**Hand-over after the visit: joint drive for desktop robot kits**

The customer sells robot arms and small four-legged robots online, to schools and hobbyists. They need a compact joint actuator: motor, position sensing and driver electronics in one body that turns one link against the next. They expect 20,000 a year.

**Performance**
- 48 V supply, CAN bus
- 1.8 N m continuous, enough for 1.8 kg on a level 100 mm arm, bolted to a 70 × 70 mm heat sink at 25 °C
- 19 W at the output when rated
- 6 N m in bursts of up to half a second
- 430 rpm unloaded
- Play at the output no more than 20 arcmin
- It must yield when a child pushes the arm, and let the host judge how hard, with no force sensor in the link.
- It must know its output angle at switch-on without moving. Endless rotation.

**Size:** at most 52 mm across and 52 mm long, over everything that sticks out. At most 280 g.

**Their links are already tooled**
- Fixed link: eight M3 screws on a 41.5 mm circle.
- Moving link: six M4 screws on a 24 mm circle, and three 4 mm pins standing 3 mm proud on a 17.7 mm circle, midway between screws.
- Both links bolt on in one plane.
- The harness ends in an XT30 (2+2) plug. It leaves sideways, always in line with one of the M3 screws.

**Use:** dry classrooms. Today's returns come from parcels that were dropped and cables that were tugged. It should survive a 100 g knock in any direction, and a tug mustn't tear the connector off.

**Cost:** 60 euros ex works at most.

**Our side:** we build small motors and gear units. A tool must pay for itself within a year, and the final assembly line has no soldering stations.

**Design reasoning**

**What the joint must carry**

The payload asks for 1.8 × 9.81 × 0.1 = 1.77 N m, so 1.8 N m covers it. At 19 W that means 100 rpm. The 6 N m burst sizes teeth, pins and shafts; the continuous load sizes the heat path.

**1. The two bolt circles size the body**

The M4 threads reach 24 + 4 = 28 mm across, and the M3 threads begin at 41.5 − 3 = 38.5 mm. The output bearing must fit between. A 6706 (30 × 37 × 4 mm) does, and leaves 0.75 mm of steel on each side of the M3 threads in a 46 mm body. A thin crossed-roller bearing of 30 mm bore is about 41 mm outside, so it would cut into those threads, and it costs more.

I use two 6706 bearings, 11 mm apart. The worst tilt comes with the axis upright and the arm level: 1.77 N m / 11 mm = 161 N on each, against a static rating of about 950 N.

**2. One stage of 9:1**

- *Direct drive:* a rotor that fits has a gap radius near 17.5 mm and a 9.1 mm stack. 6 N m would need 6 / (2π × 0.0175² × 0.0091) = 343 kPa of shear in the air gap, far beyond a small motor.
- *Two stages, 36:1:* easy on the motor, but rotor inertia felt at the output grows with the ratio squared, 1,296 against 81. A child couldn't push it easily, and the rotor would turn at 15,480 rpm.
- *9:1:* the motor gives 0.67 N m at peak and turns at 3,870 rpm. It can be driven backwards, so phase current tells the host the load.

**3. An outer rotor behind the gears**

Teeth and yoke take 11 mm of radius. Inside the same 40.6 mm, an inner rotor would have a 9.3 mm gap radius, and torque falls with its square to 28%. So the magnets run outside. The gears stand ahead of the motor, because their ring doesn't fit in a 13 mm stator bore.

The motor has 18 slots, 20 magnets and a 0.3 mm air gap. With 32 turns a tooth I estimate 0.087 N m per ampere, or 0.96 N m at 11 A before saturation, against 0.67 needed. Back-EMF at 3,870 rpm is about 40 V peak, under 48 V.

**4. Gears: 10, 35 and 80 teeth, module 0.4**

1 + 80/10 gives 9. Three planets share the load: 0.667 N m / 2 mm / 3 = 111 N per mesh. Flank pressure at the pitch point is about 1,150 MPa at peak and 630 MPa rated, so the sun is case-hardened 16MnCr5 and the planets are hardened sintered steel. Uneven sharing comes on top, so what the sintered flanks endure has yet to be worked out and run on a rig. The cost aim decides the sintering: 60,000 planets a year leave the press with their teeth on.

Each axle takes 222 N. Held at both ends over 6.6 mm, a 3 mm axle bends at about 75 MPa. It sits in the output flange and in an aluminium carrier plate, which three M2.5 screws hold to the flange's posts.

**5. The ring gear is also the mounting face**

Eight ninths of the output torque passes from the ring teeth straight into the fixed link. Of the torque, the housing joint carries only the motor's 0.67 N m, or 32 N at 21 mm radius, so three M2 side screws take 11 N each. A 100 g knock adds at most 0.242 × 981 / 3 = 79 N; in class 8.8 each shears at about 2.07 mm² × 480 MPa = 990 N. A pin in the spigot lines the connector up with an M3 hole.

**6. Two rotor bearings, not three**

An MF84 in the housing boss locates the rotor. The sun's tip slides in an MR83 in the output flange, 26.6 mm away. Another bearing in the boss would put three on one shaft, held by two pieces that never line up exactly, and would bend it. With two, a 0.06 mm misfit only tilts the rotor by 2.3 mrad.

In a 100 g knock the 31 g rotor pushes with 30 N. Toward the output the bearing's flange takes it. Toward the rear, retaining compound holds about 100 N (2 MPa on 50 mm²).

**7. Angle at switch-on**

The sun's root is 3.4 mm across, which leaves no room for a rod from the output to the board. Instead a 22-tooth pinion on the rotor drives an 18-tooth wheel, each with a magnet over its own chip. The pair of angles repeats after nine rotor turns, which is one output turn. The nine turns leave the wheel at angles 40° apart; its 0.2 mm of backlash is 2.5°, where an error of 20° would confuse two turns.

**8. A stator that plugs in**

Soldering leads to the board is simplest, but the final line can't solder. The stator therefore carries a moulded plug with five pins. It is wound, soldered and tested on the bench, and the board's receptacles slide onto the pins.

**9. Heat, board and cable**

At 2.6 A the copper, when cold, loses 1.5 × 2.6² × 1.36 Ω = 14 W, and at 105 °C 18 W. It leaves through the boss and through a pad squeezed to 0.8 mm between coil ends and web, then by housing and ring into the link. Six 100 V MOSFETs face the rear cover through a second pad; the controller, three gate drivers and the CAN transceiver sit beside them on the same side of the board. Two soldered lugs ahead of the connector's power legs take cable pull.

A 6 N m burst that starts with the winding at 105 °C is the hardest on the copper. At 11 A it loses 350 W on average, which adds 350 × 0.5 / (10.3 × 0.385) = 44 K and takes it to 149 °C. A plain 135 °C trip would cut that burst off. For ten seconds from the start of a burst the controller therefore allows 155 °C, the limit of the class F varnish and slot epoxy. The wire is class H, and the magnets, across the air gap, barely warm in that time. The thermistor lags, so the controller adds the heat that it works out from the current.

**Making the pieces**

- Housing, rear cover, rotor hub: die-cast A380 with draft. Housing and hub are machined on their seats; housing and cover are painted.
- Ring gear, output flange, planets: pressed and sintered; bearing seats and threads are then machined. Ring teeth are stubbed so that powder fills them.
- Sun: turned, hobbed, hardened, ground.
- Rotor shaft (42CrMo4), carrier plate (7075-T6), back iron (S235 pipe): turned.
- 26 laminations of 0.35 mm: stamped and interlocked in the die.
- Encoder gears and plug: moulded.
- Pads: die-cut.
- Board: FR4, reflowed.
- Bought: bearings, needle cups, axles, pins, magnets, screws, connector, chips.

**Assembly**

1. Bench: coat and wind the stator, fit thermistor and plug, solder, test.
2. Bench: press shaft, hub and sun together; bond back iron and magnets; balance.
3. Bench: build the gear unit, with a picked shim to set the output bearings' end play.
4. Fit the rotor and encoder bearings from the rear of the housing; lay in the pad and bond the stator.
5. Lower the rotor on a guided ram, against the magnets' pull. Add wave washer, circlip and encoder gears from the rear.
6. Slide in the gear unit while a nest centres and turns the rotor. Fit the side screws.
7. Plug in and screw down the board; close the cover.

For service, three cover screws and four board screws free the electronics. No cable crosses the moving joint.

**Check against the brief**

| Target | Verdict |
|---|---|
| 52 × 52 mm | Met without the brake: 46 mm across, 47 mm over the pins |
| 280 g | Met without the brake and the board's undrawn parts: 242 g |
| Link patterns, one plane, cable direction | Met |
| 48 V, CAN, XT30 (2+2) | Connector met; 48 V and CAN to be tested, since the board's converters, capacitors and surge protection aren't drawn yet |
| 1.8 N m continuous, 19 W | To be tested: estimated winding 90 to 105 °C on the heat sink |
| 6 N m for half a second | To be tested, from cold and with the winding at 105 °C, from where it reaches 149 °C of the 155 °C that the controller allows in a burst; such bursts cost wire and varnish some life |
| 430 rpm | To be tested; back-EMF leaves room |
| Play 20 arcmin | To be tested: (0.03 + 0.04)/2 + 0.01 = 0.045 mm at 9 mm, or 17 arcmin at nominal sizes; the tolerances of the sintered teeth come on top, and the 0.007 mm left up to 20 arcmin is too little for them. The planets must be sorted to suit each ring, or the teeth finished after sintering |
| Yields, senses load | To be tested; gear friction blurs small forces, and the shunts that measure the phase current aren't drawn yet |
| Angle at switch-on, endless rotation | Rotation met; angle to be tested for the chips' errors and the magnets' stray fields |
| 100 g knock, cable tug | To be tested |
| No soldering on the final line | Met |
| 60 euros, tools repaid in a year | Not costed: pieces and tools must be priced before release, and the brake comes on top; served by sintered gears, castings, moulded encoder gears and catalogue bearings |

**Trade-offs I accept, save the missing brake and what is still open**

- Neither encoder sees the gears' play.
- On a plastic link the drive will cut its torque back. Still open is how hot the case gets under a child's hand; the controller must limit that too.
- There is no brake, so an arm drops when power goes. Among children that can't stay: the rotor needs a spring-applied brake that holds at least 0.3 N m without power, half as much again as the load's 1.77 / 9 = 0.2 N m, so that it also stops an arm on its way down, yet slips under a hard push. Whether it fits the 5 mm and 38 g still free, less the board's undrawn parts, has to be worked out, and it adds to the cost.
- The 1 mm back iron runs saturated.
- The M4 threads are only 4 mm deep, since the holes stay blind to keep grease in. The customer must still tell us how far their screws reach.
- The connector opening has no seal.

I haven't yet put the brake into the model that follows. It must be settled before the model's release.

design.py (build123d, millimetres) builds the pieces and their assembly, and ends with product, the parts list, where each made piece names the folder of its shop programs. Its other words: bodies: what moves as one, the first standing still; joins: how the copies of a body hold; joints: a tree, each at 0 in the pose drawn; flexible: thin and springy; couples: gears, screws, belts and cables; cables: drawn only; order: each copy with the way it comes from, and how far; show: about six seconds of the product at work; planet: wheels on a carrier; part_of: the larger machine; in_place: wound, tied or threaded where it sits; yearly: how many are made in a year; spec: the ratings, loads, sizes and flows of such a product; drives: what moves each axis; tools: tool points with their payload. Part 1 of 2:

FILE: design.py
import math

from build123d import *


# ---- Outside. Heights count from the rear face; the case's pieces have +x toward the connector.
BODY_D = 46
FACE_Z = 44
RING_Z = 37                 # seam between ring gear and housing
COVER_Z = 4.5               # seam between housing and rear cover
REAR_D = 45.1               # the housing's draft narrows it toward the cover
EDGE = 0.2                  # broken edges
LEAD_IN = 0.3               # chamfers of seats and spigots
MOUTH = 0.1                 # chamfers of tapped holes
CASE_AT = -22.5             # direction of the connector
OUTPUT_AT = 96              # direction of the first drive pin
FIXED_CIRCLE, FIXED_COUNT = 41.5, 8         # the face that bolts to the fixed link: 8 x M3
FIXED_THREAD, FIXED_DRILL = 4.5, 5.5        # depths
OUTPUT_CIRCLE, OUTPUT_COUNT = 24, 6         # the face that carries the moving link: 6 x M4 and three pins
OUTPUT_THREAD, OUTPUT_DRILL = 4, 5.1        # blind, so that the grease stays in
PIN_CIRCLE, PIN_D, PIN_PROUD = 17.7, 4, 3
PIN_LENGTH, PIN_DRILL = 8, 6                # the pin plugs its hole, which vents inward
OUTPUT_FACE_D, LIP_D, LIP_TOP, RECESS_EDGE = 28.8, 31.8, 43.2, 0.4
WINDOW_W, WINDOW_R = 14.6, 1
SIDE_SCREW_Z = 34.3
SIDE_SCREW_AT = [-18.5 + 120 * k for k in range(3)]
HEAD_D, SINK_D = 4.48, 4.9                  # ISO 10642 M2 and its countersink
HEAD_SUNK = (SINK_D - HEAD_D) / 2
SIDE_SCREW_L, SIDE_THREAD, SIDE_DRILL = 4, 2.9, 3.5      # length, and depths in the spigot
KEY_D, KEY_L, KEY_PROUD, KEY_AT, KEY_Z = 2, 4, 0.8, 180, 35     # a spring pin in the spigot clocks the fixed holes to the connector
KEYWAY_W, KEYWAY_DEPTH, KEYWAY_R, KEYWAY_Z = 2.1, 1.1, 0.8, 33.5      # its groove in the housing's bore
TAP_DRILL = {2: 1.6, 2.5: 2.05, 3: 2.5, 4: 3.3}
PITCH = {2: 0.4, 2.5: 0.45, 3: 0.5, 4: 0.7}
CLEARANCE = {2: 2.2, 2.5: 2.7}

# ---- Bearings: bore, outside, width
MAIN_BORE, MAIN_D, MAIN_W = 30, 37, 4       # 6706
MAIN_INNER_D, MAIN_OUTER_BORE = 31.8, 35
PILOT_BORE, PILOT_D, PILOT_W = 3, 8, 3      # MR83
PILOT_RACES, ROTOR_RACES, IDLER_RACES = (4.8, 6.9), (5.2, 7), (4, 5.3)      # outside of the inner ring, bore of the outer
ROTOR_BORE, ROTOR_SEAT_D, ROTOR_W, ROTOR_FLANGE_D = 4, 8, 3, 9.2    # MF84
IDLER_BORE, IDLER_D, IDLER_W, IDLER_FLANGE_D = 3, 6, 2.5, 7.2       # MF63
BEARING_FLANGE = 0.6
BEARING_GRIP, PIN_GRIP = 0.01, 0.02         # interference of bearing rings and needle cups, and of pins
SUN_GRIP = 0.03                             # interference of the sun's shank, which carries the motor's whole torque
JOURNAL_PLAY = 0.01                         # ground journals slide in their inner rings
PLATE_PLAY = 0.02                           # filled with retaining compound, which holds the ring on the aluminium plate hot and cold
SET_SHIM_D, SET_SHIM_T = 32, 0.2            # picked to take the end play out of the output bearings
NEEDLE_D = 6.5                              # HK0306
FRONT_BEARING_Z = 38.6
REAR_BEARING_Z = 27.6
PILOT_Z = 40

# ---- Planetary stage, 1 + 80 / 10 = 9 : 1
MODULE, PRESSURE = 0.4, 20
SUN_TEETH, PLANET_TEETH, RING_TEETH, PLANETS = 10, 35, 80, 3
SHIFT, SUN_TIP, PLANET_TIP = 0.5, 0.85, 0.9     # in modules; short tips keep a land on the sun's teeth, and the planets off its base circle
BACKLASH, RING_BACKLASH = 0.03, 0.01        # off the planets' teeth and off the ring's: 13 arcmin at the output, 17 with the needles' play
RATIO = 1 + RING_TEETH / SUN_TEETH
ORBIT_R = MODULE * (SUN_TEETH + PLANET_TEETH) / 2
PLANET_AT = 180 / PLANETS                   # from the first drive pin
PLANET_Z, PLANET_W = 32.1, 6
TEETH_Z0, TEETH_Z1 = 31.9, 38.3
SPIGOT_D, SPIGOT_PLAY, SPIGOT_LEAD, RELIEF_D = 42, 0.04, 0.8, 35.2      # the spigot centres the planets before they meet the sun
FLANGE_Z, PLATE_TOP, PLATE_Z = 38.4, 31.8, 26.9
POST_R0, POST_R1, POST_HALF, POST_CORNER = 8.6, 14.6, 16, 0.8
AXLE_D, AXLE_LENGTH, AXLE_Z, AXLE_PLAY = 3, 11.8, 29.7, 0.02
REAM_STOCK, REAM_ROOM = 0.2, 0.6
THRUST_D, THRUST_T, WASHER_PLAY, NEEDLE_PLAY = 8, 0.2, 0.1, 0.01
CARRIER_SCREW_R, CARRIER_SCREW_L, CARRIER_THREAD, CARRIER_DRILL = 11.4, 6, 4.5, 5.2
PLATE_RECESS_D, PLATE_WEB_Z, PILOT_SHOULDER_D = 27.8, 29.6, 7
PLATE_BORE, SEAL_D = 7, 6.7                 # a gap seal round the rotor shaft's end keeps the grease out of the motor
SUN_Z, SUN_TIP_Z, SUN_SOCKET = 25.9, 43, 5.7
SUN_D = MODULE * (SUN_TEETH + 2 * (SUN_TIP + SHIFT))
PLANET_D = MODULE * (PLANET_TEETH + 2 * (PLANET_TIP - SHIFT))

# ---- Motor, 18 slots and 20 poles
SLOTS, POLES = 18, 20
STATOR_D, STATOR_BORE, STATOR_FLAT, STATOR_Z = 35, 13, 6, 14.1
LAMINATION_T, LAMINATIONS = 0.35, 26
STACK = LAMINATION_T * LAMINATIONS
YOKE_R, SHOE_R, TOOTH_W, SLOT_GAP = 9.2, 16.6, 2, 1.5
LOCKS, LOCK_R, LOCK_D, LOCK_H, LOCK_GRIP = 6, 7.8, 1, 0.2, 0.01     # half-sheared pegs, by which the die stacks the sheets
COAT_T, COAT_R0, COAT_R1 = 0.15, 8.8, 17    # epoxy on the slots' walls and the stack's ends
COIL_R0, COIL_R1, COIL_T = 10.4, 16.1, 0.65     # two layers of 16 turns, 0.34 over the enamel
COIL_Z = STATOR_Z - COAT_T - COIL_T
BED_D, BED_BORE, BED_T, BED_ROOM, BED_OPEN = 33, 20, 1, 0.6, 80     # the pad between coil ends and web, squeezed by 0.2
AIR_GAP, MAGNET_T, MAGNET_L, MAGNET_ARC = 0.3, 1.5, 9.5, 14.5
FINGER_W, FINGER_H, FINGER_R = 1.05, 2, 18  # the hub's fingers space the magnets
NTC_D, NTC_L, NTC_R, NTC_AT, NTC_Z = 1, 2.5, 13.5, 80, 15.5     # a bead in the slot above the plug
GLUE = 0.02
ROTOR_D, IRON_BORE, IRON_Z, IRON_TOP = 40.6, 38.6, 14, 25.6
HUB_Z, HUB_WEB_Z, HUB_TOP, HUB_BOSS_TOP = 23.5, 24.9, 26.4, 29.2
HUB_BOSS_D, HUB_BOSS_Z, HUB_BORE, HUB_GRIP = 10.6, 24.4, 7, 0.02       # the shaft is knurled there
SPOKES, SPOKE_W, SPOKE_R0, SPOKE_R1 = 6, 3, 7.5, 16.8
SHAFT_Z, SHAFT_TOP, COLLAR_D, COLLAR_Z, SHOULDER_D = 9.1, 31.4, 8, 23.6, 5
SHAFT_FLAT, FLAT_TOP = 1.5, 12
CLIP_Z, CLIP_T, CLIP_D, GROOVE_W = 12.3, 0.4, 3.8, 0.5      # DIN 471 for a 4 mm shaft
WAVE_D, WAVE_T = 5.1, 0.7                   # fitted height; 1.3 when free. It lies wholly on the inner ring's face

# ---- Housing and cover inside
WEB_Z, WEB_TOP, BORE_FLOOR = 10.5, 12.5, 13.4
BOSS_TOP, BOSS_LEAD, BOSS_SEAT_Z, RECESS_D = 22.6, 0.5, 14, 10
ROTOR_BEARING_Z = BOSS_SEAT_Z - BEARING_FLANGE      # the rotor runs on two bearings: this one locates it, and its tip slides in the pilot
SHOULDER_Z = ROTOR_BEARING_Z + ROTOR_W
CAST_STOCK, CORE_DRAFT, CAST_R = 0.3, 2, 0.8
RIBS, RIB_W, RIB_R = 4, 1.6, 7.8
POST_W, POST_ROOT_R = 4.6, 0.6
COVER_FLOOR, LUG_TOP, LUG_PLAY = 1.3, 5.6, 0.15
COVER_SCREW_R, COVER_SCREW_AT, COVER_SCREW_L = 18.8, (32, 170, 285), 10     # uneven, so that it goes on one way only
BOARD_SCREW_R, BOARD_SCREW_AT, BOARD_SCREW_L = 17.7, (52, 135, 235, 325), 5     # one on each side of the bridge, and of the connector
POST_THREAD = 5.4

# ---- Board, encoders and plugs
BOARD_D, BOARD_T, BOARD_TOP = 41, 1.2, 5
BOARD_Z = BOARD_TOP - BOARD_T
BOARD_PLAY, NOTCH_W = 0.2, 5.4
SENSE_MODULE, PINION_TEETH, WHEEL_TEETH, SENSE_BACKLASH = 0.5, 22, 18, 0.2      # 11 : 9 repeats once in each output turn
WHEEL_R, WHEEL_AT = SENSE_MODULE * (PINION_TEETH + WHEEL_TEETH) / 2, 180
SENSE_Z, SENSE_W = 6.8, 2.6
PINION_MAGNET, WHEEL_MAGNET = (5, 1.5), (3, 1)      # diameter, height; the wheel's is small, to spare the rotor's sensor its stray field
PINION_HUB_D, PINION_TOP, WHEEL_COLLAR_D, MOULD_PLAY = 6.6, 11.8, 3.9, 0.12
SENSOR_W, SENSOR_H = 3, 0.9
PHASE_X, PHASE_Y, NTC_X = (-5, 0, 5), 12.5, (-2.5, 2.5)
PLUG_L, PLUG_W, PLUG_Z, PLUG_PLAY, SPINE_L, SPINE_W = 17, 4, 10.3, 0.2, 16.2, 2
GATE_FLATS = 16                             # across the plug's ends, so that the gate's stub has 0.6 to the web's slot
PEG_D, PEG_H, PEG_AT = 1.3, 3.5, (60, 120)  # the plug's pegs stand in two of the stator's slots
MOTOR_PIN_D, MOTOR_PIN_L, MOTOR_PIN_GRIP = 1, 7, 0.08
LEAD_D, LEAD_GROOVE, WRAP_Z = 0.35, 0.8, 9
SOCKET_D, SOCKET_H, SOCKET_DEPTH, SOCKET_TAIL = 1.8, 3, 2.7, 1.5
FET_W, FET_H, FET_Y = 3.3, 1, (16.2, 8.8)
CONTROLLER, GATE_DRIVER, CAN_CHIP = (7, 0.6), (3, 1), (3, 0.75)     # width, height; on the board's rear face, like the transistors
CONTROLLER_XY, DRIVER_XY, CAN_XY = (0, -8), [(x - 1, 4.5) for x in PHASE_X], (13, 3)
PAD_L, PAD_W, PAD_R, PAD_T, PAD_Z = 14, 11, 1, 1.5, 1.7     # the transistors squeeze it by 0.4
XT_FRONT, XT_DEPTH, XT_W, XT_H, XT_MOUTH = 22, 11.5, 13.6, 5.2, 6      # XT30 (2+2), male
XT_LEGS = [(8.4, -3.9, 1.65), (8.4, 1.1, 1.65), (7.4, 4.9, 0.6), (9.4, 4.9, 0.6)]    # plus, minus, CAN low, CAN high: x, y, diameter
XT_ANCHORS = [(XT_LEGS[0][0] + 10, y, 0.75) for y in (-5.5, 5.5)]       # XT30PW: two soldered lugs, 11 apart and 10 ahead of the power legs
XT_PIN_D, XT_PIN_Z = (2, 2, 0.8, 0.8), [BOARD_TOP + XT_H / 2 + up for up in (0, 0, 1, -1)]
XT_SET_BACK = (0, 0, 1.5, 1.5)              # the bus pins make after the power pins, and break before them
XT_TAIL, LEG_PLAY = 2.2, 0.25

UP = (Align.CENTER, Align.CENTER, Align.MIN)
DOWN = (Align.CENTER, Align.CENTER, Align.MAX)


def polar(radius, angle):
    return radius * math.cos(math.radians(angle)), radius * math.sin(math.radians(angle))


def lean(height, angle=CORE_DRAFT):
    return height * math.tan(math.radians(angle))


def level(z):
    return Plane.XY.offset(z)


def half_section(*corners):
    """Half a round piece, from corners (r, z) or (r, z, fillet)."""
    with BuildSketch(Plane.XZ) as half:
        Polygon(*[c[:2] for c in corners], align=None)
        for r, z, radius in (c for c in corners if len(c) == 3):
            fillet(half.vertices().sort_by_distance((r, z, 0))[0], radius)
    return half.sketch


def tube(bore, outside, z0, z1, edge=0):
    """The section of a ring or a pin, its outer edges chamfered."""
    r = outside / 2
    rim = [(r - edge, z0), (r, z0 + edge), (r, z1 - edge), (r - edge, z1)] if edge else [(r, z0), (r, z1)]
    return half_section((bore / 2, z0), *rim, (bore / 2, z1))


def hole(d, depth, drill_d=None, drill_depth=None, mouth=0, point=118):
    """A tapped or reamed hole from z = 0 down, with its chamfer and the drilled hole beneath it."""
    corners = [(0, 0), *([(d / 2 + mouth, 0), (d / 2, -mouth)] if mouth else [(d / 2, 0)]), (d / 2, -depth)]
    if drill_d:
        corners += [(drill_d / 2, -depth), (drill_d / 2, -drill_depth), (0, -drill_depth - lean(drill_d / 2, 90 - point / 2))]
    else:
        corners += [(0, -depth)]
    with BuildPart() as cut:
        revolve(half_section(*corners))
    return cut.part


def gear(module, teeth, z, shift=0, thin=0, tip=1, root=1.25):
    """Involute teeth, the first on +x, thinned by their share of the backlash."""
    pitch_r, alpha = module * teeth / 2, math.radians(PRESSURE)
    base_r, tip_r, root_r = pitch_r * math.cos(alpha), pitch_r + module * (shift + tip), pitch_r + module * (shift - root)
    foot_r = root_r + module * (root - 1) if root > 1 else root_r
    half = (module * (math.pi / 2 + 2 * shift * math.tan(alpha)) - thin) / (2 * pitch_r) + math.tan(alpha) - alpha
    roll0, roll1 = (math.sqrt(max((r / base_r) ** 2 - 1, 0)) for r in (foot_r, tip_r))
    rolls = [roll0 + (roll1 - roll0) * math.sqrt(k / 4) for k in range(5)]
    flank = [(base_r * math.hypot(1, t), math.degrees(half - t + math.atan(t))) for t in rolls]
    flank[0] = (foot_r, flank[0][1])
    step = 360 / teeth
    with BuildSketch(level(z)) as outline:
        with BuildLine():
            for at in (k * step for k in range(teeth)):
                Spline(*[polar(r, at - a) for r, a in flank])
                ThreePointArc(polar(tip_r, at - flank[-1][1]), polar(tip_r, at), polar(tip_r, at + flank[-1][1]))
                Spline(*[polar(r, at + a) for r, a in reversed(flank)])
                ThreePointArc(polar(foot_r, at + flank[0][1]), polar(root_r, at + step / 2), polar(foot_r, at + step - flank[0][1]))
        make_face()
    return outline.sketch


def ring_teeth(z):
    """The room inside the ring gear's teeth, which are stubbed so that the powder fills them."""
    return gear(MODULE, RING_TEETH, z, -SHIFT, -RING_BACKLASH, tip=1.2, root=0.7)


def planet_teeth(z):
    return gear(MODULE, PLANET_TEETH, z, -SHIFT, BACKLASH, PLANET_TIP)


def side_plane(angle, radius, z=SIDE_SCREW_Z):
    """Where a side screw or the clocking pin enters: z points outward."""
    return Plane((*polar(radius, angle), z), x_dir=(0, 0, 1), z_dir=(*polar(1, angle), 0))


def wall_post(radius, angle, z, width=POST_W):
    """The outline of a screw post that runs out into the wall."""
    with BuildSketch(level(z)) as outline:
        SlotCenterPoint(polar(radius + width, angle), polar(radius, angle), width)
    return outline.sketch


def flatted(d, flat, z):
    """A round outline with a flat on +x."""
    with BuildSketch(level(z)) as outline:
        Circle(d / 2)
        with Locations((flat, 0)):
            Rectangle(d, d, align=(Align.MIN, Align.CENTER), mode=Mode.SUBTRACT)
    return outline.sketch


def carrier_posts(z):
    """Three posts in the gaps between the planets."""
    clear = PLANET_D / 2 + 0.6
    with BuildSketch(level(z)) as posts:
        Circle(POST_R1)
        Circle(POST_R0, mode=Mode.SUBTRACT)
        with PolarLocations(ORBIT_R, PLANETS, PLANET_AT):
            Circle(clear, mode=Mode.SUBTRACT)
        with PolarLocations(0, PLANETS, PLANET_AT):
            Polygon((0, 0), polar(BODY_D, POST_HALF - PLANET_AT), polar(BODY_D, PLANET_AT - POST_HALF), align=None, mode=Mode.SUBTRACT)
        fillet(posts.vertices(), POST_CORNER)
    return posts.sketch


def spoke_windows(z):
    with BuildSketch(level(z)) as windows:
        Circle(SPOKE_R1)
        Circle(SPOKE_R0, mode=Mode.SUBTRACT)
        with PolarLocations(0, SPOKES):
            Rectangle(ROTOR_D, SPOKE_W, align=(Align.MIN, Align.CENTER), mode=Mode.SUBTRACT)
        fillet(windows.vertices(), 1.5)
    return windows.sketch


def stator_slot(lining=0):
    """One slot, about +x, open to beyond the stator's rim."""
    with BuildSketch() as slot:
        Circle(SHOE_R - lining)
        Circle(YOKE_R + lining, mode=Mode.SUBTRACT)
        Polygon((0, 0), polar(ROTOR_D, -180 / SLOTS), polar(ROTOR_D, 180 / SLOTS), align=None, mode=Mode.INTERSECT)
        with Locations(Rot(0, 0, -180 / SLOTS), Rot(0, 0, 180 / SLOTS)):
            Rectangle(ROTOR_D, TOOTH_W + 2 * lining, mode=Mode.SUBTRACT)
        fillet(slot.vertices(), 0.4 - lining)
        with Locations((STATOR_D / 2, 0)):
            Rectangle(3, SLOT_GAP - 2 * lining)
    return slot.sketch


def plug_outline(z, room=0):
    """The motor plug, or with room round it, its slot in the web."""
    with BuildSketch(level(z)) as outline:
        with Locations((0, PHASE_Y)):
            SlotOverall(PLUG_L + room, PLUG_W + room)
    return outline.sketch


def stator_pad_outline():
    """A ring under the coil ends, open at the motor plug and relieved over the encoder bearing."""
    with BuildSketch() as outline:
        Circle(BED_D / 2)
        Circle(BED_BORE / 2, mode=Mode.SUBTRACT)
        Polygon((0, 0), polar(BED_D, 90 - BED_OPEN / 2), polar(BED_D, 90 + BED_OPEN / 2), align=None, mode=Mode.SUBTRACT)
        with Locations(polar(WHEEL_R, WHEEL_AT)):
            Circle(IDLER_D / 2 + BED_ROOM, mode=Mode.SUBTRACT)
        fillet([v for v in outline.vertices() if abs(v.Y) > 1], BED_ROOM)
    return outline.sketch


def board_outline():
    with BuildSketch() as outline:
        Circle(BOARD_D / 2)
        for angle in COVER_SCREW_AT:
            add(wall_post(COVER_SCREW_R, angle, 0, NOTCH_W), mode=Mode.SUBTRACT)
    return outline.sketch


def outside_r(z):
    """The drafted outside of the housing."""
    return REAR_D / 2 + (BODY_D - REAR_D) / 2 * (z - COVER_Z) / (RING_Z - COVER_Z)


# The housing's posts: radius, angles, height of the faced end, and how far out it is faced
POSTS = [(COVER_SCREW_R, COVER_SCREW_AT, LUG_TOP, SPIGOT_D / 2 - 0.05), (BOARD_SCREW_R, BOARD_SCREW_AT, BOARD_TOP, (BOARD_D + BOARD_PLAY) / 2)]
MOTOR_PINS = [(x, PHASE_Y, MOTOR_PIN_D) for x in PHASE_X + NTC_X]


# ---- Made pieces: gear unit
def make_ring_gear():
    r, seat, spigot = BODY_D / 2, (MAIN_D - BEARING_GRIP) / 2, (SPIGOT_D - SPIGOT_PLAY) / 2
    rear_shoulder = REAR_BEARING_Z + MAIN_W
    with BuildPart() as ring:
        revolve(half_section(
            (seat + LEAD_IN, FACE_Z), (seat, FACE_Z - LEAD_IN), (seat, FRONT_BEARING_Z), (RELIEF_D / 2, FRONT_BEARING_Z), (RELIEF_D / 2, TEETH_Z1),
            (ORBIT_R, TEETH_Z1), (ORBIT_R, TEETH_Z0), (RELIEF_D / 2, TEETH_Z0), (RELIEF_D / 2, rear_shoulder), (seat, rear_shoulder),
            (seat, REAR_BEARING_Z + LEAD_IN), (seat + LEAD_IN, REAR_BEARING_Z), (spigot - SPIGOT_LEAD, REAR_BEARING_Z), (spigot, REAR_BEARING_Z + SPIGOT_LEAD),
            (spigot, RING_Z), (r - EDGE, RING_Z), (r, RING_Z + EDGE), (r, FACE_Z - EDGE), (r - EDGE, FACE_Z)))
        extrude(ring_teeth(TEETH_Z0), TEETH_Z1 - TEETH_Z0, dir=(0, 0, 1), mode=Mode.SUBTRACT)
        with Locations(level(FACE_Z)), PolarLocations(FIXED_CIRCLE / 2, FIXED_COUNT):
            add(hole(3, FIXED_THREAD, TAP_DRILL[3], FIXED_DRILL, MOUTH, 140), mode=Mode.SUBTRACT)
        with Locations(*[side_plane(a, SPIGOT_D / 2) for a in SIDE_SCREW_AT]):
            add(hole(2, SIDE_THREAD, TAP_DRILL[2], SIDE_DRILL), mode=Mode.SUBTRACT)
        with Locations(side_plane(KEY_AT, SPIGOT_D / 2, KEY_Z)):
            add(hole(KEY_D, KEY_L - KEY_PROUD), mode=Mode.SUBTRACT)
    return ring.part


def make_output_flange():
    journal, seat, lip_z, step = (MAIN_BORE + BEARING_GRIP) / 2, (PILOT_D + GLUE) / 2, FRONT_BEARING_Z + MAIN_W, FACE_Z - LIP_TOP
    pin_depth, axle_depth = PIN_LENGTH - PIN_PROUD, AXLE_Z + AXLE_LENGTH - FLANGE_Z
    with BuildPart() as flange:
        revolve(half_section(
            (PILOT_SHOULDER_D / 2, FLANGE_Z), (journal - LEAD_IN, FLANGE_Z), (journal, FLANGE_Z + LEAD_IN), (journal, lip_z), (LIP_D / 2, lip_z),
            (LIP_D / 2, LIP_TOP - EDGE), (LIP_D / 2 - EDGE, LIP_TOP), (OUTPUT_FACE_D / 2 + step, LIP_TOP), (OUTPUT_FACE_D / 2, FACE_Z),
            (seat + RECESS_EDGE, FACE_Z), (seat, FACE_Z - RECESS_EDGE), (seat, PILOT_Z), (PILOT_SHOULDER_D / 2, PILOT_Z)))
        extrude(carrier_posts(PLATE_TOP), FLANGE_Z - PLATE_TOP, dir=(0, 0, 1))
        with Locations(level(FACE_Z)):
            with PolarLocations(OUTPUT_CIRCLE / 2, OUTPUT_COUNT, 180 / OUTPUT_COUNT):
                add(hole(4, OUTPUT_THREAD, TAP_DRILL[4], OUTPUT_DRILL, MOUTH, 180), mode=Mode.SUBTRACT)
            with PolarLocations(PIN_CIRCLE / 2, PLANETS):
                add(hole(PIN_D - PIN_GRIP, pin_depth, PIN_D - REAM_STOCK, PIN_DRILL, LEAD_IN, 180), mode=Mode.SUBTRACT)
        with Locations(level(FLANGE_Z)), PolarLocations(ORBIT_R, PLANETS, PLANET_AT):
            add(hole(AXLE_D - PIN_GRIP, axle_depth, AXLE_D - REAM_STOCK, axle_depth + REAM_ROOM, LEAD_IN, 180), rotation=(180, 0, 0), mode=Mode.SUBTRACT)
        with Locations(level(PLATE_TOP)), PolarLocations(CARRIER_SCREW_R, PLANETS):
            add(hole(2.5, CARRIER_THREAD, TAP_DRILL[2.5], CARRIER_DRILL, MOUTH, 140), rotation=(180, 0, 0), mode=Mode.SUBTRACT)
    return flange.part


def make_carrier_plate():
    journal, lip_z = (MAIN_BORE - PLATE_PLAY) / 2, REAR_BEARING_Z - SET_SHIM_T
    with BuildPart() as plate:
        revolve(half_section(
            (PLATE_BORE / 2, PLATE_WEB_Z + LEAD_IN), (PLATE_BORE / 2 + LEAD_IN, PLATE_WEB_Z), (PLATE_RECESS_D / 2, PLATE_WEB_Z), (PLATE_RECESS_D / 2, PLATE_Z),
            (LIP_D / 2, PLATE_Z), (LIP_D / 2, lip_z), (journal, lip_z), (journal, PLATE_TOP - LEAD_IN), (journal - LEAD_IN, PLATE_TOP), (PLATE_BORE / 2, PLATE_TOP)))
        with Locations(level(PLATE_TOP)), PolarLocations(ORBIT_R, PLANETS, PLANET_AT):
            add(hole(AXLE_D + AXLE_PLAY, PLATE_TOP - PLATE_WEB_Z, mouth=LEAD_IN), mode=Mode.SUBTRACT)
        with Locations(level(PLATE_TOP)), PolarLocations(CARRIER_SCREW_R, PLANETS):
            Hole(CLEARANCE[2.5] / 2, PLATE_TOP - PLATE_WEB_Z)
    return plate.part


def make_planet():
    with BuildPart() as planet:
        extrude(planet_teeth(0), PLANET_W, dir=(0, 0, 1))
        with Locations(level(PLANET_W)):
            add(hole(NEEDLE_D - BEARING_GRIP, PLANET_W, mouth=LEAD_IN), mode=Mode.SUBTRACT)
    return planet.part


def make_sun():  # cut on its own shank, since the root circle leaves no room for a bore
    with BuildPart() as sun:
        extrude(gear(MODULE, SUN_TEETH, SHAFT_TOP, SHIFT, tip=SUN_TIP), TEETH_Z1 - SHAFT_TOP, dir=(0, 0, 1))
        revolve(tube(0, SUN_D + 2 * EDGE, SUN_Z, TEETH_Z1, LEAD_IN + EDGE), mode=Mode.INTERSECT)     # leads the teeth into the planets
        shank, tip = (PILOT_BORE + SUN_GRIP) / 2, (PILOT_BORE - JOURNAL_PLAY) / 2
        revolve(half_section((0, SUN_Z), (shank - LEAD_IN, SUN_Z), (shank, SUN_Z + LEAD_IN), (shank, SHAFT_TOP), (0, SHAFT_TOP)))
        revolve(half_section((0, TEETH_Z1), (tip, TEETH_Z1), (tip, SUN_TIP_Z - LEAD_IN), (tip - LEAD_IN, SUN_TIP_Z), (0, SUN_TIP_Z)))
    return sun.part


# ---- Made pieces: case
def housing_casting():
    """As it leaves the die, with stock on both rims, in the bore, on the boss and on the posts."""
    top, bottom, boss_top, seat = RING_Z + CAST_STOCK, COVER_Z - CAST_STOCK, BOSS_TOP + CAST_STOCK, BOSS_SEAT_Z - CAST_STOCK
    bore, boss, core = SPIGOT_D / 2 - CAST_STOCK, STATOR_BORE / 2 + CAST_STOCK, ROTOR_SEAT_D / 2 - CAST_STOCK
    with BuildPart() as casting:
        revolve(half_section(
            (outside_r(bottom), bottom), (outside_r(top), top), (bore, top), (bore - lean(top - WEB_TOP, 1.2), WEB_TOP, CAST_R),
            (boss + lean(boss_top - WEB_TOP, 1.5), WEB_TOP, CAST_R), (boss, boss_top), (core, boss_top), (core - lean(boss_top - seat), seat),
            (RECESS_D / 2, seat, 0.4), (RECESS_D / 2 + lean(seat - WEB_Z, 3), WEB_Z), (SPIGOT_D / 2 - lean(WEB_Z - COVER_Z), WEB_Z, CAST_R),
            (SPIGOT_D / 2 + lean(CAST_STOCK), bottom)))
        with BuildPart(mode=Mode.PRIVATE) as posts:
            for radius, angles, end in ((COVER_SCREW_R, COVER_SCREW_AT, LUG_TOP), (BOARD_SCREW_R, BOARD_SCREW_AT, COVER_Z)):
                for angle in angles:
                    extrude(wall_post(radius, angle, WEB_Z), -(WEB_Z - end + CAST_STOCK), taper=CORE_DRAFT)
            roots = posts.edges().group_by(Axis.Z)[-1]
            revolve(tube(2 * RIB_R, 2 * BODY_D, WEB_Z, (WEB_Z + WEB_TOP) / 2))
            fillet(roots, POST_ROOT_R)
            Cylinder((SPIGOT_D + REAR_D) / 4, WEB_TOP, align=UP, mode=Mode.INTERSECT)
        add(posts.part)
        with BuildSketch(level(WEB_TOP)):
            with PolarLocations((RIB_R + boss) / 2, RIBS, 180 / RIBS):
                SlotOverall(RIB_R - boss + RIB_W, RIB_W)
        extrude(amount=STATOR_Z + CAST_STOCK - WEB_TOP, taper=4)
        with BuildSketch(Plane.YZ.offset(SPIGOT_D / 2 - 3)) as window:
            Polygon((-WINDOW_W / 2 - lean(WEB_Z / 2), 0), (WINDOW_W / 2 + lean(WEB_Z / 2), 0), (WINDOW_W / 2 - lean(WEB_Z / 2), WEB_Z), (-WINDOW_W / 2 + lean(WEB_Z / 2), WEB_Z), align=None)
            fillet(window.vertices().group_by(Axis.Y)[-1], WINDOW_R)
        extrude(amount=6, mode=Mode.SUBTRACT)
    return casting.part


def make_housing():  # painted, since a die casting takes no black anodising
    bore, far, boss, flat = SPIGOT_D / 2, BODY_D, STATOR_BORE - 2 * GLUE, STATOR_FLAT - GLUE
    with BuildPart() as housing:
        add(housing_casting())
        # front rim, bore for the ring's spigot and the rotor, end of the boss
        revolve(half_section((0, BOSS_TOP), (RIB_R, BOSS_TOP), (RIB_R, STATOR_Z), (bore - 5, STATOR_Z), (bore - 5, BORE_FLOOR), (bore, BORE_FLOOR), (bore, RING_Z - LEAD_IN),
                             (bore + LEAD_IN, RING_Z), (far, RING_Z), (far, FACE_Z), (0, FACE_Z)), mode=Mode.SUBTRACT)
        # groove for the clocking pin
        with BuildSketch(level(KEYWAY_Z)):
            with PolarLocations(bore, 1, KEY_AT):
                RectangleRounded(2 * KEYWAY_DEPTH, KEYWAY_W, KEYWAY_R)
                Rectangle(KEYWAY_DEPTH, KEYWAY_W, align=(Align.MAX, Align.CENTER))
        extrude(amount=RING_Z - KEYWAY_Z, mode=Mode.SUBTRACT)
        # stator seat, with a flat that carries the motor's torque and a lead-in all round
        with BuildSketch(level(STATOR_Z)):
            Circle(RIB_R + 2)
            add(flatted(boss, flat, 0), mode=Mode.SUBTRACT)
        extrude(amount=STACK, mode=Mode.SUBTRACT)
        round_lead, flat_lead = (half_section((r - BOSS_LEAD, BOSS_TOP), (r + BOSS_LEAD, BOSS_TOP - 2 * BOSS_LEAD), (r + BOSS_LEAD, BOSS_TOP)) for r in (boss / 2, flat))
        revolve(round_lead, mode=Mode.SUBTRACT)
        extrude(flat_lead, boss / 2, both=True, mode=Mode.SUBTRACT)
        # seats of the rotor bearing and the encoder bearing
        with Locations(level(BOSS_TOP)):
            add(hole(ROTOR_SEAT_D - BEARING_GRIP, BOSS_TOP, mouth=LEAD_IN), mode=Mode.SUBTRACT)
        Cylinder(RECESS_D / 2 - EDGE, BOSS_SEAT_Z, align=UP, mode=Mode.SUBTRACT)
        for xy, z, d in (((0, 0), BOSS_SEAT_Z, ROTOR_SEAT_D - BEARING_GRIP), (polar(WHEEL_R, WHEEL_AT), WEB_Z, IDLER_D + GLUE)):
            with Locations((*xy, z)):
                add(hole(d, STATOR_Z + 1 - z, mouth=LEAD_IN), rotation=(180, 0, 0), mode=Mode.SUBTRACT)
        # the stator's plug passes through the web
        extrude(plug_outline(COVER_Z, PLUG_PLAY), WEB_TOP - COVER_Z, mode=Mode.SUBTRACT)
        # rear rim, and the tapped posts for cover and board; a step on the board's posts centres it
        Cylinder(far, COVER_Z, align=UP, mode=Mode.SUBTRACT)
        for radius, angles, end, reach in POSTS:
            with BuildSketch():
                Circle(reach)
                add([wall_post(radius, a, 0, POST_W + 1) for a in angles], mode=Mode.INTERSECT)
            extrude(amount=end, mode=Mode.SUBTRACT)
            with Locations(*[(*polar(radius, a), end) for a in angles]):
                add(hole(2, POST_THREAD, TAP_DRILL[2], WEB_TOP + 0.5 - end, point=180), rotation=(180, 0, 0), mode=Mode.SUBTRACT)
        with Locations(*[side_plane(a, outside_r(SIDE_SCREW_Z)) for a in SIDE_SCREW_AT]):
            CounterSinkHole(CLEARANCE[2] / 2, SINK_D / 2, 3, 90)
    return housing.part


def cover_casting():
    """As it leaves the die: a shallow cup with three pilot lugs and a pedestal under the transistors."""
    r, pilot = REAR_D / 2, SPIGOT_D / 2 - LUG_PLAY
    with BuildPart() as casting:
        revolve(half_section((0, 0), (r - lean(COVER_Z, 1), 0, 0.4), (r, COVER_Z - EDGE), (r - EDGE, COVER_Z), (SPIGOT_D / 2, COVER_Z),
                             (SPIGOT_D / 2 - lean(COVER_Z - COVER_FLOOR, 3), COVER_FLOOR, CAST_R), (0, COVER_FLOOR)))
        with BuildPart(mode=Mode.PRIVATE) as lugs:
            for angle in COVER_SCREW_AT:
                extrude(wall_post(COVER_SCREW_R, angle, 1), LUG_TOP - 1, taper=CORE_DRAFT)
            revolve(half_section((0, 0), (r - 0.8, 0), (r - 0.8, COVER_Z), (pilot, COVER_Z), (pilot - 0.03, LUG_TOP - LEAD_IN), (pilot - LEAD_IN, LUG_TOP), (0, LUG_TOP)), mode=Mode.INTERSECT)
        add(lugs.part)
        with BuildSketch(level(COVER_FLOOR)):
            with Locations((0, PHASE_Y)):
                RectangleRounded(PAD_L + 0.6, PAD_W + 0.6, 1.3)
        extrude(amount=PAD_Z - COVER_FLOOR, taper=15)
    return casting.part


def make_rear_cover():
    with BuildPart() as cover:
        add(cover_casting())
        with Locations(*[Pos(*polar(COVER_SCREW_R, a)) * Rot(180, 0, 0) for a in COVER_SCREW_AT]):
            CounterSinkHole(CLEARANCE[2] / 2, SINK_D / 2, LUG_TOP, 90)
    return cover.part


# ---- Made pieces: motor
def make_stator_lamination():
    with BuildPart() as lamination:
        with BuildSketch():
            Circle(STATOR_D / 2)
            add(flatted(STATOR_BORE, STATOR_FLAT, 0), mode=Mode.SUBTRACT)
            with PolarLocations(0, SLOTS):
                add(stator_slot(), mode=Mode.SUBTRACT)
        extrude(amount=LAMINATION_T)
        with PolarLocations(LOCK_R, LOCKS, 180 / LOCKS):
            Cylinder(LOCK_D / 2, LAMINATION_T + LOCK_H, align=UP)
            Cylinder((LOCK_D - LOCK_GRIP) / 2, LOCK_H, align=UP, mode=Mode.SUBTRACT)
    return lamination.part


def make_stator_pad():
    with BuildPart() as pad:
        extrude(stator_pad_outline(), BED_T)
    return pad.part


def make_motor_plug():
    """The stator's terminal block. The leads run down its grooves, and are wrapped and soldered round the pins' roots before the stator is fitted."""
    with BuildPart() as plug:
        extrude(plug_outline(WEB_TOP), PLUG_Z - WEB_TOP, taper=1)
        chamfer(plug.edges().group_by(Axis.Z)[0], LEAD_IN)
        with BuildSketch(level(WEB_TOP)):       # the spine lies on the coil ends
            with Locations((0, PHASE_Y)):
                SlotOverall(SPINE_L, SPINE_W)
        extrude(amount=COIL_Z - WEB_TOP, taper=1)
        fillet(plug.faces().filter_by(Plane.XY).sort_by(Axis.Z)[1].inner_wires()[0].edges(), LEAD_IN)
        with BuildSketch(level(PLUG_Z)):
            with Locations(*[(x, y + side * PLUG_W / 2) for x, y, _ in MOTOR_PINS for side in (-1, 1)]):
                SlotOverall(2 * LEAD_GROOVE, LEAD_GROOVE, rotation=90)
        extrude(amount=COIL_Z - PLUG_Z, mode=Mode.SUBTRACT)
        with BuildSketch(Plane.XZ.offset(-PHASE_Y)):        # a flat on each end; the gate lies on one
            Polygon(*[(GATE_FLATS / 2 - lean(abs(z - WEB_TOP), 1), z) for z in (COIL_Z, WEB_TOP, PLUG_Z)], (PLUG_L, PLUG_Z), (PLUG_L, COIL_Z), align=None)
            mirror(about=Plane.YZ)
        extrude(amount=PLUG_W, both=True, mode=Mode.SUBTRACT)
        with Locations(*[(lean(PHASE_Y, 90 - a), PHASE_Y, COIL_Z) for a in PEG_AT]):
            Cone(PEG_D / 2, PEG_D / 2 - lean(PEG_H, 0.6), PEG_H, align=UP)
        for x, y, d in MOTOR_PINS:
            with Locations((x, y, PLUG_Z)):
                add(hole(d - MOTOR_PIN_GRIP, WEB_TOP - PLUG_Z, mouth=MOUTH), rotation=(180, 0, 0), mode=Mode.SUBTRACT)
    return plug.part


def make_rotor_shaft():
    journal, head = (ROTOR_BORE - JOURNAL_PLAY) / 2, (HUB_BORE + HUB_GRIP) / 2
    with BuildPart() as shaft:
        revolve(half_section(
            (0, SHAFT_Z), (journal - LEAD_IN, SHAFT_Z), (journal, SHAFT_Z + LEAD_IN), (journal, CLIP_Z), (CLIP_D / 2, CLIP_Z), (CLIP_D / 2, CLIP_Z + GROOVE_W),
            (journal, CLIP_Z + GROOVE_W), (journal, SHOULDER_Z), (SHOULDER_D / 2, SHOULDER_Z), (SHOULDER_D / 2, COLLAR_Z), (COLLAR_D / 2, COLLAR_Z),
            (COLLAR_D / 2, HUB_BOSS_Z), (head, HUB_BOSS_Z), (head, HUB_BOSS_TOP), (SEAL_D / 2, HUB_BOSS_TOP + LEAD_IN),
            (SEAL_D / 2, SHAFT_TOP - LEAD_IN), (SEAL_D / 2 - LEAD_IN, SHAFT_TOP), (0, SHAFT_TOP)))
        with Locations(level(SHAFT_TOP)):
            add(hole(PILOT_BORE, SUN_SOCKET, PILOT_BORE - REAM_STOCK, SUN_SOCKET + REAM_ROOM, LEAD_IN, 140), mode=Mode.SUBTRACT)
        with Locations((SHAFT_FLAT, 0, FLAT_TOP)):
            Box(ROTOR_BORE, ROTOR_BORE, FLAT_TOP, align=(Align.MIN, Align.CENTER, Align.MAX), mode=Mode.SUBTRACT)
    return shaft.part


def hub_casting():
    """As it leaves the die, with stock in the bore, under the boss and round the rim."""
    bore, boss, rim, inner = HUB_BORE / 2 - CAST_STOCK, HUB_BOSS_D / 2, ROTOR_D / 2 + CAST_STOCK, IRON_BORE / 2 - MAGNET_T
    low, spigot = HUB_BOSS_Z - CAST_STOCK, IRON_BORE / 2 + CAST_STOCK
    with BuildPart() as casting:
        revolve(half_section(
            (bore, low), (boss, low), (boss + 0.8, HUB_WEB_Z), (inner - 0.1, HUB_WEB_Z, 0.5), (inner, HUB_Z), (spigot, HUB_Z), (spigot + 0.1, IRON_TOP - CAST_STOCK),
            (rim, IRON_TOP - CAST_STOCK), (rim + 0.05, HUB_TOP), (boss, HUB_TOP, 0.5), (boss - lean(HUB_BOSS_TOP - HUB_TOP), HUB_BOSS_TOP),
            (bore - lean(HUB_BOSS_TOP - low), HUB_BOSS_TOP)))
        extrude(spoke_windows(HUB_WEB_Z), HUB_TOP - HUB_WEB_Z, dir=(0, 0, 1), taper=3, mode=Mode.SUBTRACT)
        with BuildSketch(level(HUB_Z)):
            with PolarLocations(FINGER_R, POLES, (MAGNET_ARC + 360 / POLES) / 2):
                Rectangle(spigot - FINGER_R - 0.1, FINGER_W, align=(Align.MIN, Align.CENTER))
        extrude(amount=-FINGER_H, taper=CORE_DRAFT)
    return casting.part


def make_rotor_hub():
    spigot, far, tips = IRON_BORE / 2 - GLUE, ROTOR_D, HUB_Z - FINGER_H
    with BuildPart() as hub:
        add(hub_casting())
        revolve(half_section((0, HUB_Z), (HUB_BOSS_D / 2 + 1, HUB_Z), (HUB_BOSS_D / 2 + 1, HUB_BOSS_Z), (HUB_BORE / 2 + LEAD_IN, HUB_BOSS_Z),
                             (HUB_BORE / 2, HUB_BOSS_Z + LEAD_IN), (HUB_BORE / 2, HUB_BOSS_TOP), (0, HUB_BOSS_TOP)), mode=Mode.SUBTRACT)
        revolve(half_section((spigot - LEAD_IN, tips), (far, tips), (far, HUB_BOSS_TOP), (ROTOR_D / 2, HUB_BOSS_TOP), (ROTOR_D / 2, IRON_TOP),
                             (spigot, IRON_TOP), (spigot, tips + LEAD_IN)), mode=Mode.SUBTRACT)
    return hub.part


def make_back_iron():
    with BuildPart() as iron:
        revolve(half_section((IRON_BORE / 2, IRON_Z), (ROTOR_D / 2, IRON_Z), (ROTOR_D / 2, IRON_TOP), (IRON_BORE / 2 + LEAD_IN, IRON_TOP), (IRON_BORE / 2, IRON_TOP - LEAD_IN)))
    return iron.part


# ---- Made pieces: encoders and board
def magnet_pocket(d, height):
    r = (d + MOULD_PLAY) / 2
    return half_section((0, 0), (r + LEAD_IN, 0), (r, LEAD_IN), (r, height, EDGE), (0, height))


def make_encoder_pinion():
    hub, top = PINION_HUB_D / 2, PINION_TOP - SENSE_Z
    with BuildPart() as pinion:
        extrude(gear(SENSE_MODULE, PINION_TEETH, 0, thin=SENSE_BACKLASH / 2), SENSE_W, dir=(0, 0, 1))
        revolve(half_section((0, 0), (hub + 1, 0), (hub + 1, SENSE_W), (hub, SENSE_W, 0.5), (hub - lean(top - SENSE_W, 1), top), (0, top)))
        extrude(flatted(ROTOR_BORE + MOULD_PLAY, SHAFT_FLAT + MOULD_PLAY / 2, SHAFT_Z - SENSE_Z), PINION_TOP - SHAFT_Z, dir=(0, 0, 1), mode=Mode.SUBTRACT)
        chamfer(pinion.faces().sort_by(Axis.Z)[-1].inner_wires()[0].edges(), LEAD_IN)
        revolve(magnet_pocket(*PINION_MAGNET), mode=Mode.SUBTRACT)
    return pinion.part


def make_encoder_wheel():
    collar, stub = WEB_Z - BEARING_FLANGE - SENSE_Z, (IDLER_BORE - MOULD_PLAY) / 2
    with BuildPart() as wheel:
        extrude(gear(SENSE_MODULE, WHEEL_TEETH, 0, thin=SENSE_BACKLASH / 2), SENSE_W, dir=(0, 0, 1))
        revolve(half_section((0, 0), (WHEEL_COLLAR_D / 2 + 1, 0), (WHEEL_COLLAR_D / 2 + 1, SENSE_W), (WHEEL_COLLAR_D / 2, SENSE_W, 0.3), (WHEEL_COLLAR_D / 2, collar),
                             (stub, collar), (stub, collar + IDLER_W - LEAD_IN), (stub - LEAD_IN, collar + IDLER_W), (0, collar + IDLER_W)))
        revolve(magnet_pocket(*WHEEL_MAGNET), mode=Mode.SUBTRACT)
    return wheel.part


def make_driver_board():
    with BuildPart() as board:
        extrude(board_outline(), BOARD_T)
        with Locations(*[polar(BOARD_SCREW_R, a) for a in BOARD_SCREW_AT]):
            Hole(CLEARANCE[2] / 2)
        for x, y, d in MOTOR_PINS + XT_LEGS + XT_ANCHORS:
            with Locations((x, y)):
                Hole((d + LEG_PLAY) / 2)
    return board.part


def make_thermal_pad():
    with BuildPart() as pad:
        with BuildSketch():
            RectangleRounded(PAD_L, PAD_W, PAD_R)
        extrude(amount=PAD_T)
    return pad.part


# ---- Bought pieces
def make_round(bore, outside, length, edge=0):
    """A pin, shim, disc magnet or plain bearing ring, standing on z = 0."""
    with BuildPart() as piece:
        revolve(tube(bore, outside, 0, length, edge))
    return piece.part


def make_shielded_ring(races, outside, width, flange_d=0, shield_gap=0.1):
    """The outer ring of a small ball bearing with both shields; its flange lies on z = 0."""
    inner_d, race = races
    with BuildPart() as ring:
        revolve(tube(race, outside, 0, width, 0.1))
        revolve(tube(inner_d + shield_gap, race, 0.2, width - 0.2))
        if flange_d:
            revolve(tube(race, flange_d, 0, BEARING_FLANGE))
    return ring.part


def make_main_seals():
    """Both rubber seals of a 6706, with the balls between them."""
    with BuildPart() as seals:
        revolve(tube(MAIN_INNER_D + 0.1, MAIN_OUTER_BORE, EDGE, MAIN_W - EDGE))
    return seals.part


def make_screw(d, length, head_d, head_h, key, kind):
    """The face that bears on the work, or a countersunk head's top, lies on z = 0."""
    r, head, tip = d / 2, head_d / 2, d / 10
    heads = {"countersunk": [(r, -head_h), (head, 0), (0, 0)],
             "cap": [(r, 0), (head, 0), (head, head_h - tip), (head - tip, head_h), (0, head_h)]}
    top = heads[kind][-1][1]
    with BuildPart() as screw:
        revolve(half_section((0, -length), (r - tip, -length), (r, tip - length), *heads[kind]))
        with BuildSketch(level(top)):
            RegularPolygon(key / 2, 6, major_radius=False)
        extrude(amount=-0.45 * d, mode=Mode.SUBTRACT)
    return screw.part


def make_circlip():
    with BuildPart() as clip:
        with BuildSketch():
            with Locations((-0.2, 0)):
                Circle(CLIP_D / 2 + 0.7)
            with Locations((2.9, 1.1), (2.9, -1.1)):
                RectangleRounded(2.4, 1.7, 0.6)
                Circle(0.5, mode=Mode.SUBTRACT)
            Circle(CLIP_D / 2, mode=Mode.SUBTRACT)
            Rectangle(5, 0.6, align=(Align.MIN, Align.CENTER), mode=Mode.SUBTRACT)
        extrude(amount=CLIP_T)
    return clip.part


def make_rotor_magnet():
    with BuildPart() as magnet:
        revolve(tube(STATOR_D + 2 * AIR_GAP, IRON_BORE - 2 * GLUE, 0, MAGNET_L), revolution_arc=MAGNET_ARC)
    return magnet.part

def make_stator_insulation():
    """A skin of epoxy that lines the slots and covers both ends of the teeth."""
    with BuildPart() as skin:
        with BuildSketch(level(-COAT_T)):
            Circle(COAT_R1)
            Circle(COAT_R0, mode=Mode.SUBTRACT)
            with PolarLocations(0, SLOTS):
                add(stator_slot(COAT_T), mode=Mode.SUBTRACT)
        extrude(amount=STACK + 2 * COAT_T)
        with BuildSketch():
            Circle(STATOR_D / 2)
            with PolarLocations(0, SLOTS):
                add(stator_slot(), mode=Mode.SUBTRACT)
        extrude(amount=STACK, mode=Mode.SUBTRACT)
    return skin.part


def make_winding():
    """Eighteen coils on the insulated teeth, and the bundle of crossovers and the star point behind them."""
    width, height = TOOTH_W + 2 * COAT_T, STACK + 2 * COAT_T
    with BuildPart() as coil:
        with BuildSketch(Plane.YZ.offset(COIL_R0)):
            with Locations((0, STACK / 2)):
                RectangleRounded(width + 2 * COIL_T, height + 2 * COIL_T, COIL_T)
                Rectangle(width, height, mode=Mode.SUBTRACT)
        extrude(amount=COIL_R1 - COIL_R0)
    with BuildPart() as winding:
        with PolarLocations(0, SLOTS, 180 / SLOTS):
            add(coil.part)
        revolve(tube(2 * YOKE_R, 2 * COIL_R0 + 0.6, -COAT_T - COIL_T + 0.05, -COAT_T - 0.05, 0.1))
    return winding.part


def make_chip(width, height):
    with BuildPart() as chip:
        Box(width, width, height, align=UP)
    return chip.part


def make_motor_socket():
    """A turned receptacle with a solder tail; its spring fingers aren't drawn. It stands on z = 0."""
    with BuildPart() as socket:
        Cylinder(SOCKET_D / 2, SOCKET_H, align=UP)
        Cylinder(MOTOR_PIN_D / 2, SOCKET_TAIL, align=DOWN)
        with Locations(level(SOCKET_H)):
            add(hole(MOTOR_PIN_D, SOCKET_DEPTH, mouth=LEAD_IN), mode=Mode.SUBTRACT)
    return socket.part


def make_contact(k):
    """A pin of the connector, bent down into the board; the foot of its leg lies on the z axis."""
    (x, _, leg_d), d, z = XT_LEGS[k], XT_PIN_D[k], XT_PIN_Z[k]
    with BuildPart() as pin:
        with Locations(Plane((-0.75 * d, 0, z), z_dir=(1, 0, 0))):
            add(make_round(0, d, XT_FRONT - XT_SET_BACK[k] - x + 0.75 * d, d / 4))
        with Locations((0, 0, z)):
            Cylinder(leg_d / 2, z - BOARD_TOP + XT_TAIL, align=DOWN)
    return pin.part


def make_connector_anchor():
    """A lug that is moulded into the shell's floor; the board's top lies on z = 0."""
    d = XT_ANCHORS[0][2]
    with BuildPart() as lug:
        Cylinder(d / 2, XT_TAIL, align=DOWN)
        Box(3, d, 0.3, align=UP)
    return lug.part


def make_connector_shell():
    with BuildPart() as shell:
        with BuildSketch(Plane.YZ.offset(XT_FRONT)):
            with Locations((0, BOARD_TOP + XT_H / 2)):
                RectangleRounded(XT_W, XT_H, 0.5)
        extrude(amount=-XT_DEPTH)
        with BuildSketch(Plane.YZ.offset(XT_FRONT)) as mouth:
            with Locations((0, BOARD_TOP + XT_H / 2)):
                Rectangle(XT_W - 1.2, XT_H - 1.2)
            chamfer(mouth.vertices().group_by(Axis.X)[-1], 0.6)     # keys the plug
        extrude(amount=-XT_MOUTH, mode=Mode.SUBTRACT)
        for k, (x, y, _) in enumerate(XT_LEGS):
            with Locations((x, y)):
                add(make_contact(k), mode=Mode.SUBTRACT)
        with Locations(*[(x, y, BOARD_TOP) for x, y, _ in XT_ANCHORS]):
            add(make_connector_anchor(), mode=Mode.SUBTRACT)
    return shell.part


# ---- Places. Each gear stands at the angle at which its teeth mesh.
ROTOR_AT = CASE_AT + RATIO * (OUTPUT_AT + PLANET_AT - CASE_AT)
CARRIER_ANGLES = [OUTPUT_AT + k * 360 / PLANETS for k in range(PLANETS)]
PLANET_ANGLES = [a + PLANET_AT for a in CARRIER_ANGLES]
WHEEL_TURN = CASE_AT + WHEEL_AT + 180 + 180 / WHEEL_TEETH - (ROTOR_AT - CASE_AT - WHEEL_AT) * PINION_TEETH / WHEEL_TEETH
WHEEL_XY = polar(WHEEL_R, CASE_AT + WHEEL_AT)


def in_case(x, y, z):
    return list((Rot(0, 0, CASE_AT) * Pos(x, y, z)).position)


if __name__ == "__main__":
    case, output, rotor, over = Rot(0, 0, CASE_AT), Rot(0, 0, OUTPUT_AT), Rot(0, 0, ROTOR_AT), Rot(180, 0, 0)
    planet_places = [Pos(*polar(ORBIT_R, a)) for a in PLANET_ANGLES]
    main_places = [Pos(0, 0, FRONT_BEARING_Z), Pos(0, 0, REAR_BEARING_Z)]
    idler_place = Pos(*WHEEL_XY, WEB_Z - BEARING_FLANGE)

    planet, lamination, magnet = make_planet(), make_stator_lamination(), make_rotor_magnet()
    main_outer, main_inner = make_round(MAIN_OUTER_BORE, MAIN_D, MAIN_W, 0.15), make_round(MAIN_BORE, MAIN_INNER_D, MAIN_W)
    main_seals = make_main_seals()
    rotor_outer, rotor_inner = make_shielded_ring(ROTOR_RACES, ROTOR_SEAT_D, ROTOR_W, ROTOR_FLANGE_D), make_round(ROTOR_BORE, ROTOR_RACES[0], ROTOR_W)
    drive_pin, axle = make_round(0, PIN_D, PIN_LENGTH, LEAD_IN), make_round(0, AXLE_D, AXLE_LENGTH, LEAD_IN)
    needles, washer = make_round(AXLE_D + NEEDLE_PLAY, NEEDLE_D, PLANET_W, LEAD_IN), make_round(AXLE_D + WASHER_PLAY, THRUST_D, THRUST_T)
    sensor, fet, power_pin = make_chip(SENSOR_W, SENSOR_H), make_chip(FET_W, FET_H), make_contact(0)
    gate_driver = make_chip(*GATE_DRIVER)
    motor_pin, socket, anchor = make_round(0, MOTOR_PIN_D, MOTOR_PIN_L, LEAD_IN), make_motor_socket(), make_connector_anchor()
    side_screw = make_screw(2, SIDE_SCREW_L, HEAD_D, (HEAD_D - 2) / 2, 1.3, "countersunk")
    cover_screw = make_screw(2, COVER_SCREW_L, HEAD_D, (HEAD_D - 2) / 2, 1.3, "countersunk")
    carrier_screw = make_screw(2.5, CARRIER_SCREW_L, 4.5, 2.5, 2, "cap")
    board_screw = make_screw(2, BOARD_SCREW_L, 3.8, 2, 1.5, "cap")

    assembly = Compound(children=[
        case * make_housing(),  # Housing-1
        case * make_rear_cover(),  # Rear cover-1
        case * make_ring_gear(),  # Ring gear-1
        case * side_plane(KEY_AT, SPIGOT_D / 2 + KEY_PROUD - KEY_L, KEY_Z).location * make_round(0.6 * KEY_D, KEY_D, KEY_L, LEAD_IN),  # Clocking pin-1
        *[case * side_plane(a, outside_r(SIDE_SCREW_Z) - HEAD_SUNK).location * side_screw for a in SIDE_SCREW_AT],  # Side screw
        *[case * Pos(*polar(COVER_SCREW_R, a), HEAD_SUNK) * over * cover_screw for a in COVER_SCREW_AT],  # Cover screw
        output * make_output_flange(),  # Output flange-1
        output * make_carrier_plate(),  # Carrier plate-1
        *[Pos(*polar(PIN_CIRCLE / 2, a), FACE_Z + PIN_PROUD - PIN_LENGTH) * drive_pin for a in CARRIER_ANGLES],  # Drive pin
        *[Pos(*polar(CARRIER_SCREW_R, a), PLATE_WEB_Z) * over * carrier_screw for a in CARRIER_ANGLES],  # Carrier screw
        *[place * main_outer for place in main_places],  # Output bearing outer ring
        *[place * main_seals for place in main_places],  # Output bearing seals
        *[place * main_inner for place in main_places],  # Output bearing inner ring
        Pos(0, 0, REAR_BEARING_Z - SET_SHIM_T) * make_round(MAIN_BORE + WASHER_PLAY, SET_SHIM_D, SET_SHIM_T),  # Bearing shim-1
        *[place * Pos(0, 0, AXLE_Z) * axle for place in planet_places],  # Planet axle
        *[place * Pos(0, 0, PLANET_Z) * Rot(0, 0, a - (a - CASE_AT) * RING_TEETH / PLANET_TEETH) * planet for place, a in zip(planet_places, PLANET_ANGLES)],  # Planet
        *[place * Pos(0, 0, PLANET_Z) * needles for place in planet_places],  # Needle bearing
        *[place * Pos(0, 0, z) * washer for z in (FLANGE_Z - THRUST_T, PLATE_TOP) for place in planet_places],  # Thrust washer
        Pos(0, 0, PILOT_Z) * make_shielded_ring(PILOT_RACES, PILOT_D, PILOT_W, shield_gap=0.6),  # Pilot bearing outer ring-1
        Pos(0, 0, PILOT_Z) * make_round(PILOT_BORE, PILOT_RACES[0], PILOT_W),  # Pilot bearing inner ring-1
        rotor * make_sun(),  # Sun-1
        rotor * make_rotor_shaft(),  # Rotor shaft-1
        rotor * make_rotor_hub(),  # Rotor hub-1
        rotor * make_back_iron(),  # Back iron-1
        *[rotor * Pos(0, 0, HUB_Z - MAGNET_L) * Rot(0, 0, k * 360 / POLES) * magnet for k in range(POLES)],  # Rotor magnet
        Pos(0, 0, ROTOR_BEARING_Z) * rotor_outer,  # Rotor bearing outer ring-1
        Pos(0, 0, ROTOR_BEARING_Z) * rotor_inner,  # Rotor bearing inner ring-1
        Pos(0, 0, CLIP_Z + CLIP_T) * make_round(ROTOR_BORE + WASHER_PLAY, WAVE_D, WAVE_T),  # Wave washer-1
        rotor * Pos(0, 0, CLIP_Z) * make_circlip(),  # Circlip-1
        *[case * Pos(0, 0, STATOR_Z + k * LAMINATION_T) * lamination for k in range(LAMINATIONS)],  # Stator lamination
        case * Pos(0, 0, STATOR_Z) * make_stator_insulation(),  # Stator insulation-1
        case * Pos(0, 0, STATOR_Z) * make_winding(),  # Winding-1
        case * Pos(0, 0, WEB_TOP) * make_stator_pad(),  # Stator pad-1
        case * Pos(*polar(NTC_R, NTC_AT), NTC_Z) * make_round(0, NTC_D, NTC_L, 0.3),  # Thermistor-1
        case * make_motor_plug(),  # Motor plug-1
        *[case * Pos(x, y, WEB_TOP - MOTOR_PIN_L) * motor_pin for x, y, _ in MOTOR_PINS],  # Motor pin
        rotor * Pos(0, 0, SENSE_Z) * make_encoder_pinion(),  # Encoder pinion-1
        Pos(*WHEEL_XY, SENSE_Z) * Rot(0, 0, WHEEL_TURN) * make_encoder_wheel(),  # Encoder wheel-1
        Pos(0, 0, SENSE_Z) * make_round(0, *PINION_MAGNET, EDGE),  # Encoder magnet-1
        Pos(*WHEEL_XY, SENSE_Z) * make_round(0, *WHEEL_MAGNET, EDGE),  # Wheel magnet-1
        idler_place * make_shielded_ring(IDLER_RACES, IDLER_D, IDLER_W, IDLER_FLANGE_D),  # Encoder bearing outer ring-1
        idler_place * make_round(IDLER_BORE, IDLER_RACES[0], IDLER_W),  # Encoder bearing inner ring-1
        case * Pos(0, 0, BOARD_Z) * make_driver_board(),  # Driver board-1
        *[case * Pos(*polar(BOARD_SCREW_R, a), BOARD_Z) * over * board_screw for a in BOARD_SCREW_AT],  # Board screw
        *[case * Pos(*xy, BOARD_TOP) * sensor for xy in ((0, 0), polar(WHEEL_R, WHEEL_AT))],  # Encoder chip
        *[case * Pos(x, y, BOARD_Z - FET_H) * fet for x in PHASE_X for y in FET_Y],  # MOSFET
        case * Pos(*CONTROLLER_XY, BOARD_Z - CONTROLLER[1]) * make_chip(*CONTROLLER),  # Controller-1
        *[case * Pos(*xy, BOARD_Z - GATE_DRIVER[1]) * gate_driver for xy in DRIVER_XY],  # Gate driver
        case * Pos(*CAN_XY, BOARD_Z - CAN_CHIP[1]) * make_chip(*CAN_CHIP),  # CAN transceiver-1
        *[case * Pos(x, y, BOARD_TOP) * socket for x, y, _ in MOTOR_PINS],  # Motor socket
        case * make_connector_shell(),  # Connector shell-1
        *[case * Pos(x, y) * power_pin for x, y, _ in XT_LEGS[:2]],  # Connector power pin
        case * Pos(*XT_LEGS[2][:2]) * make_contact(2),  # Connector CAN low pin-1
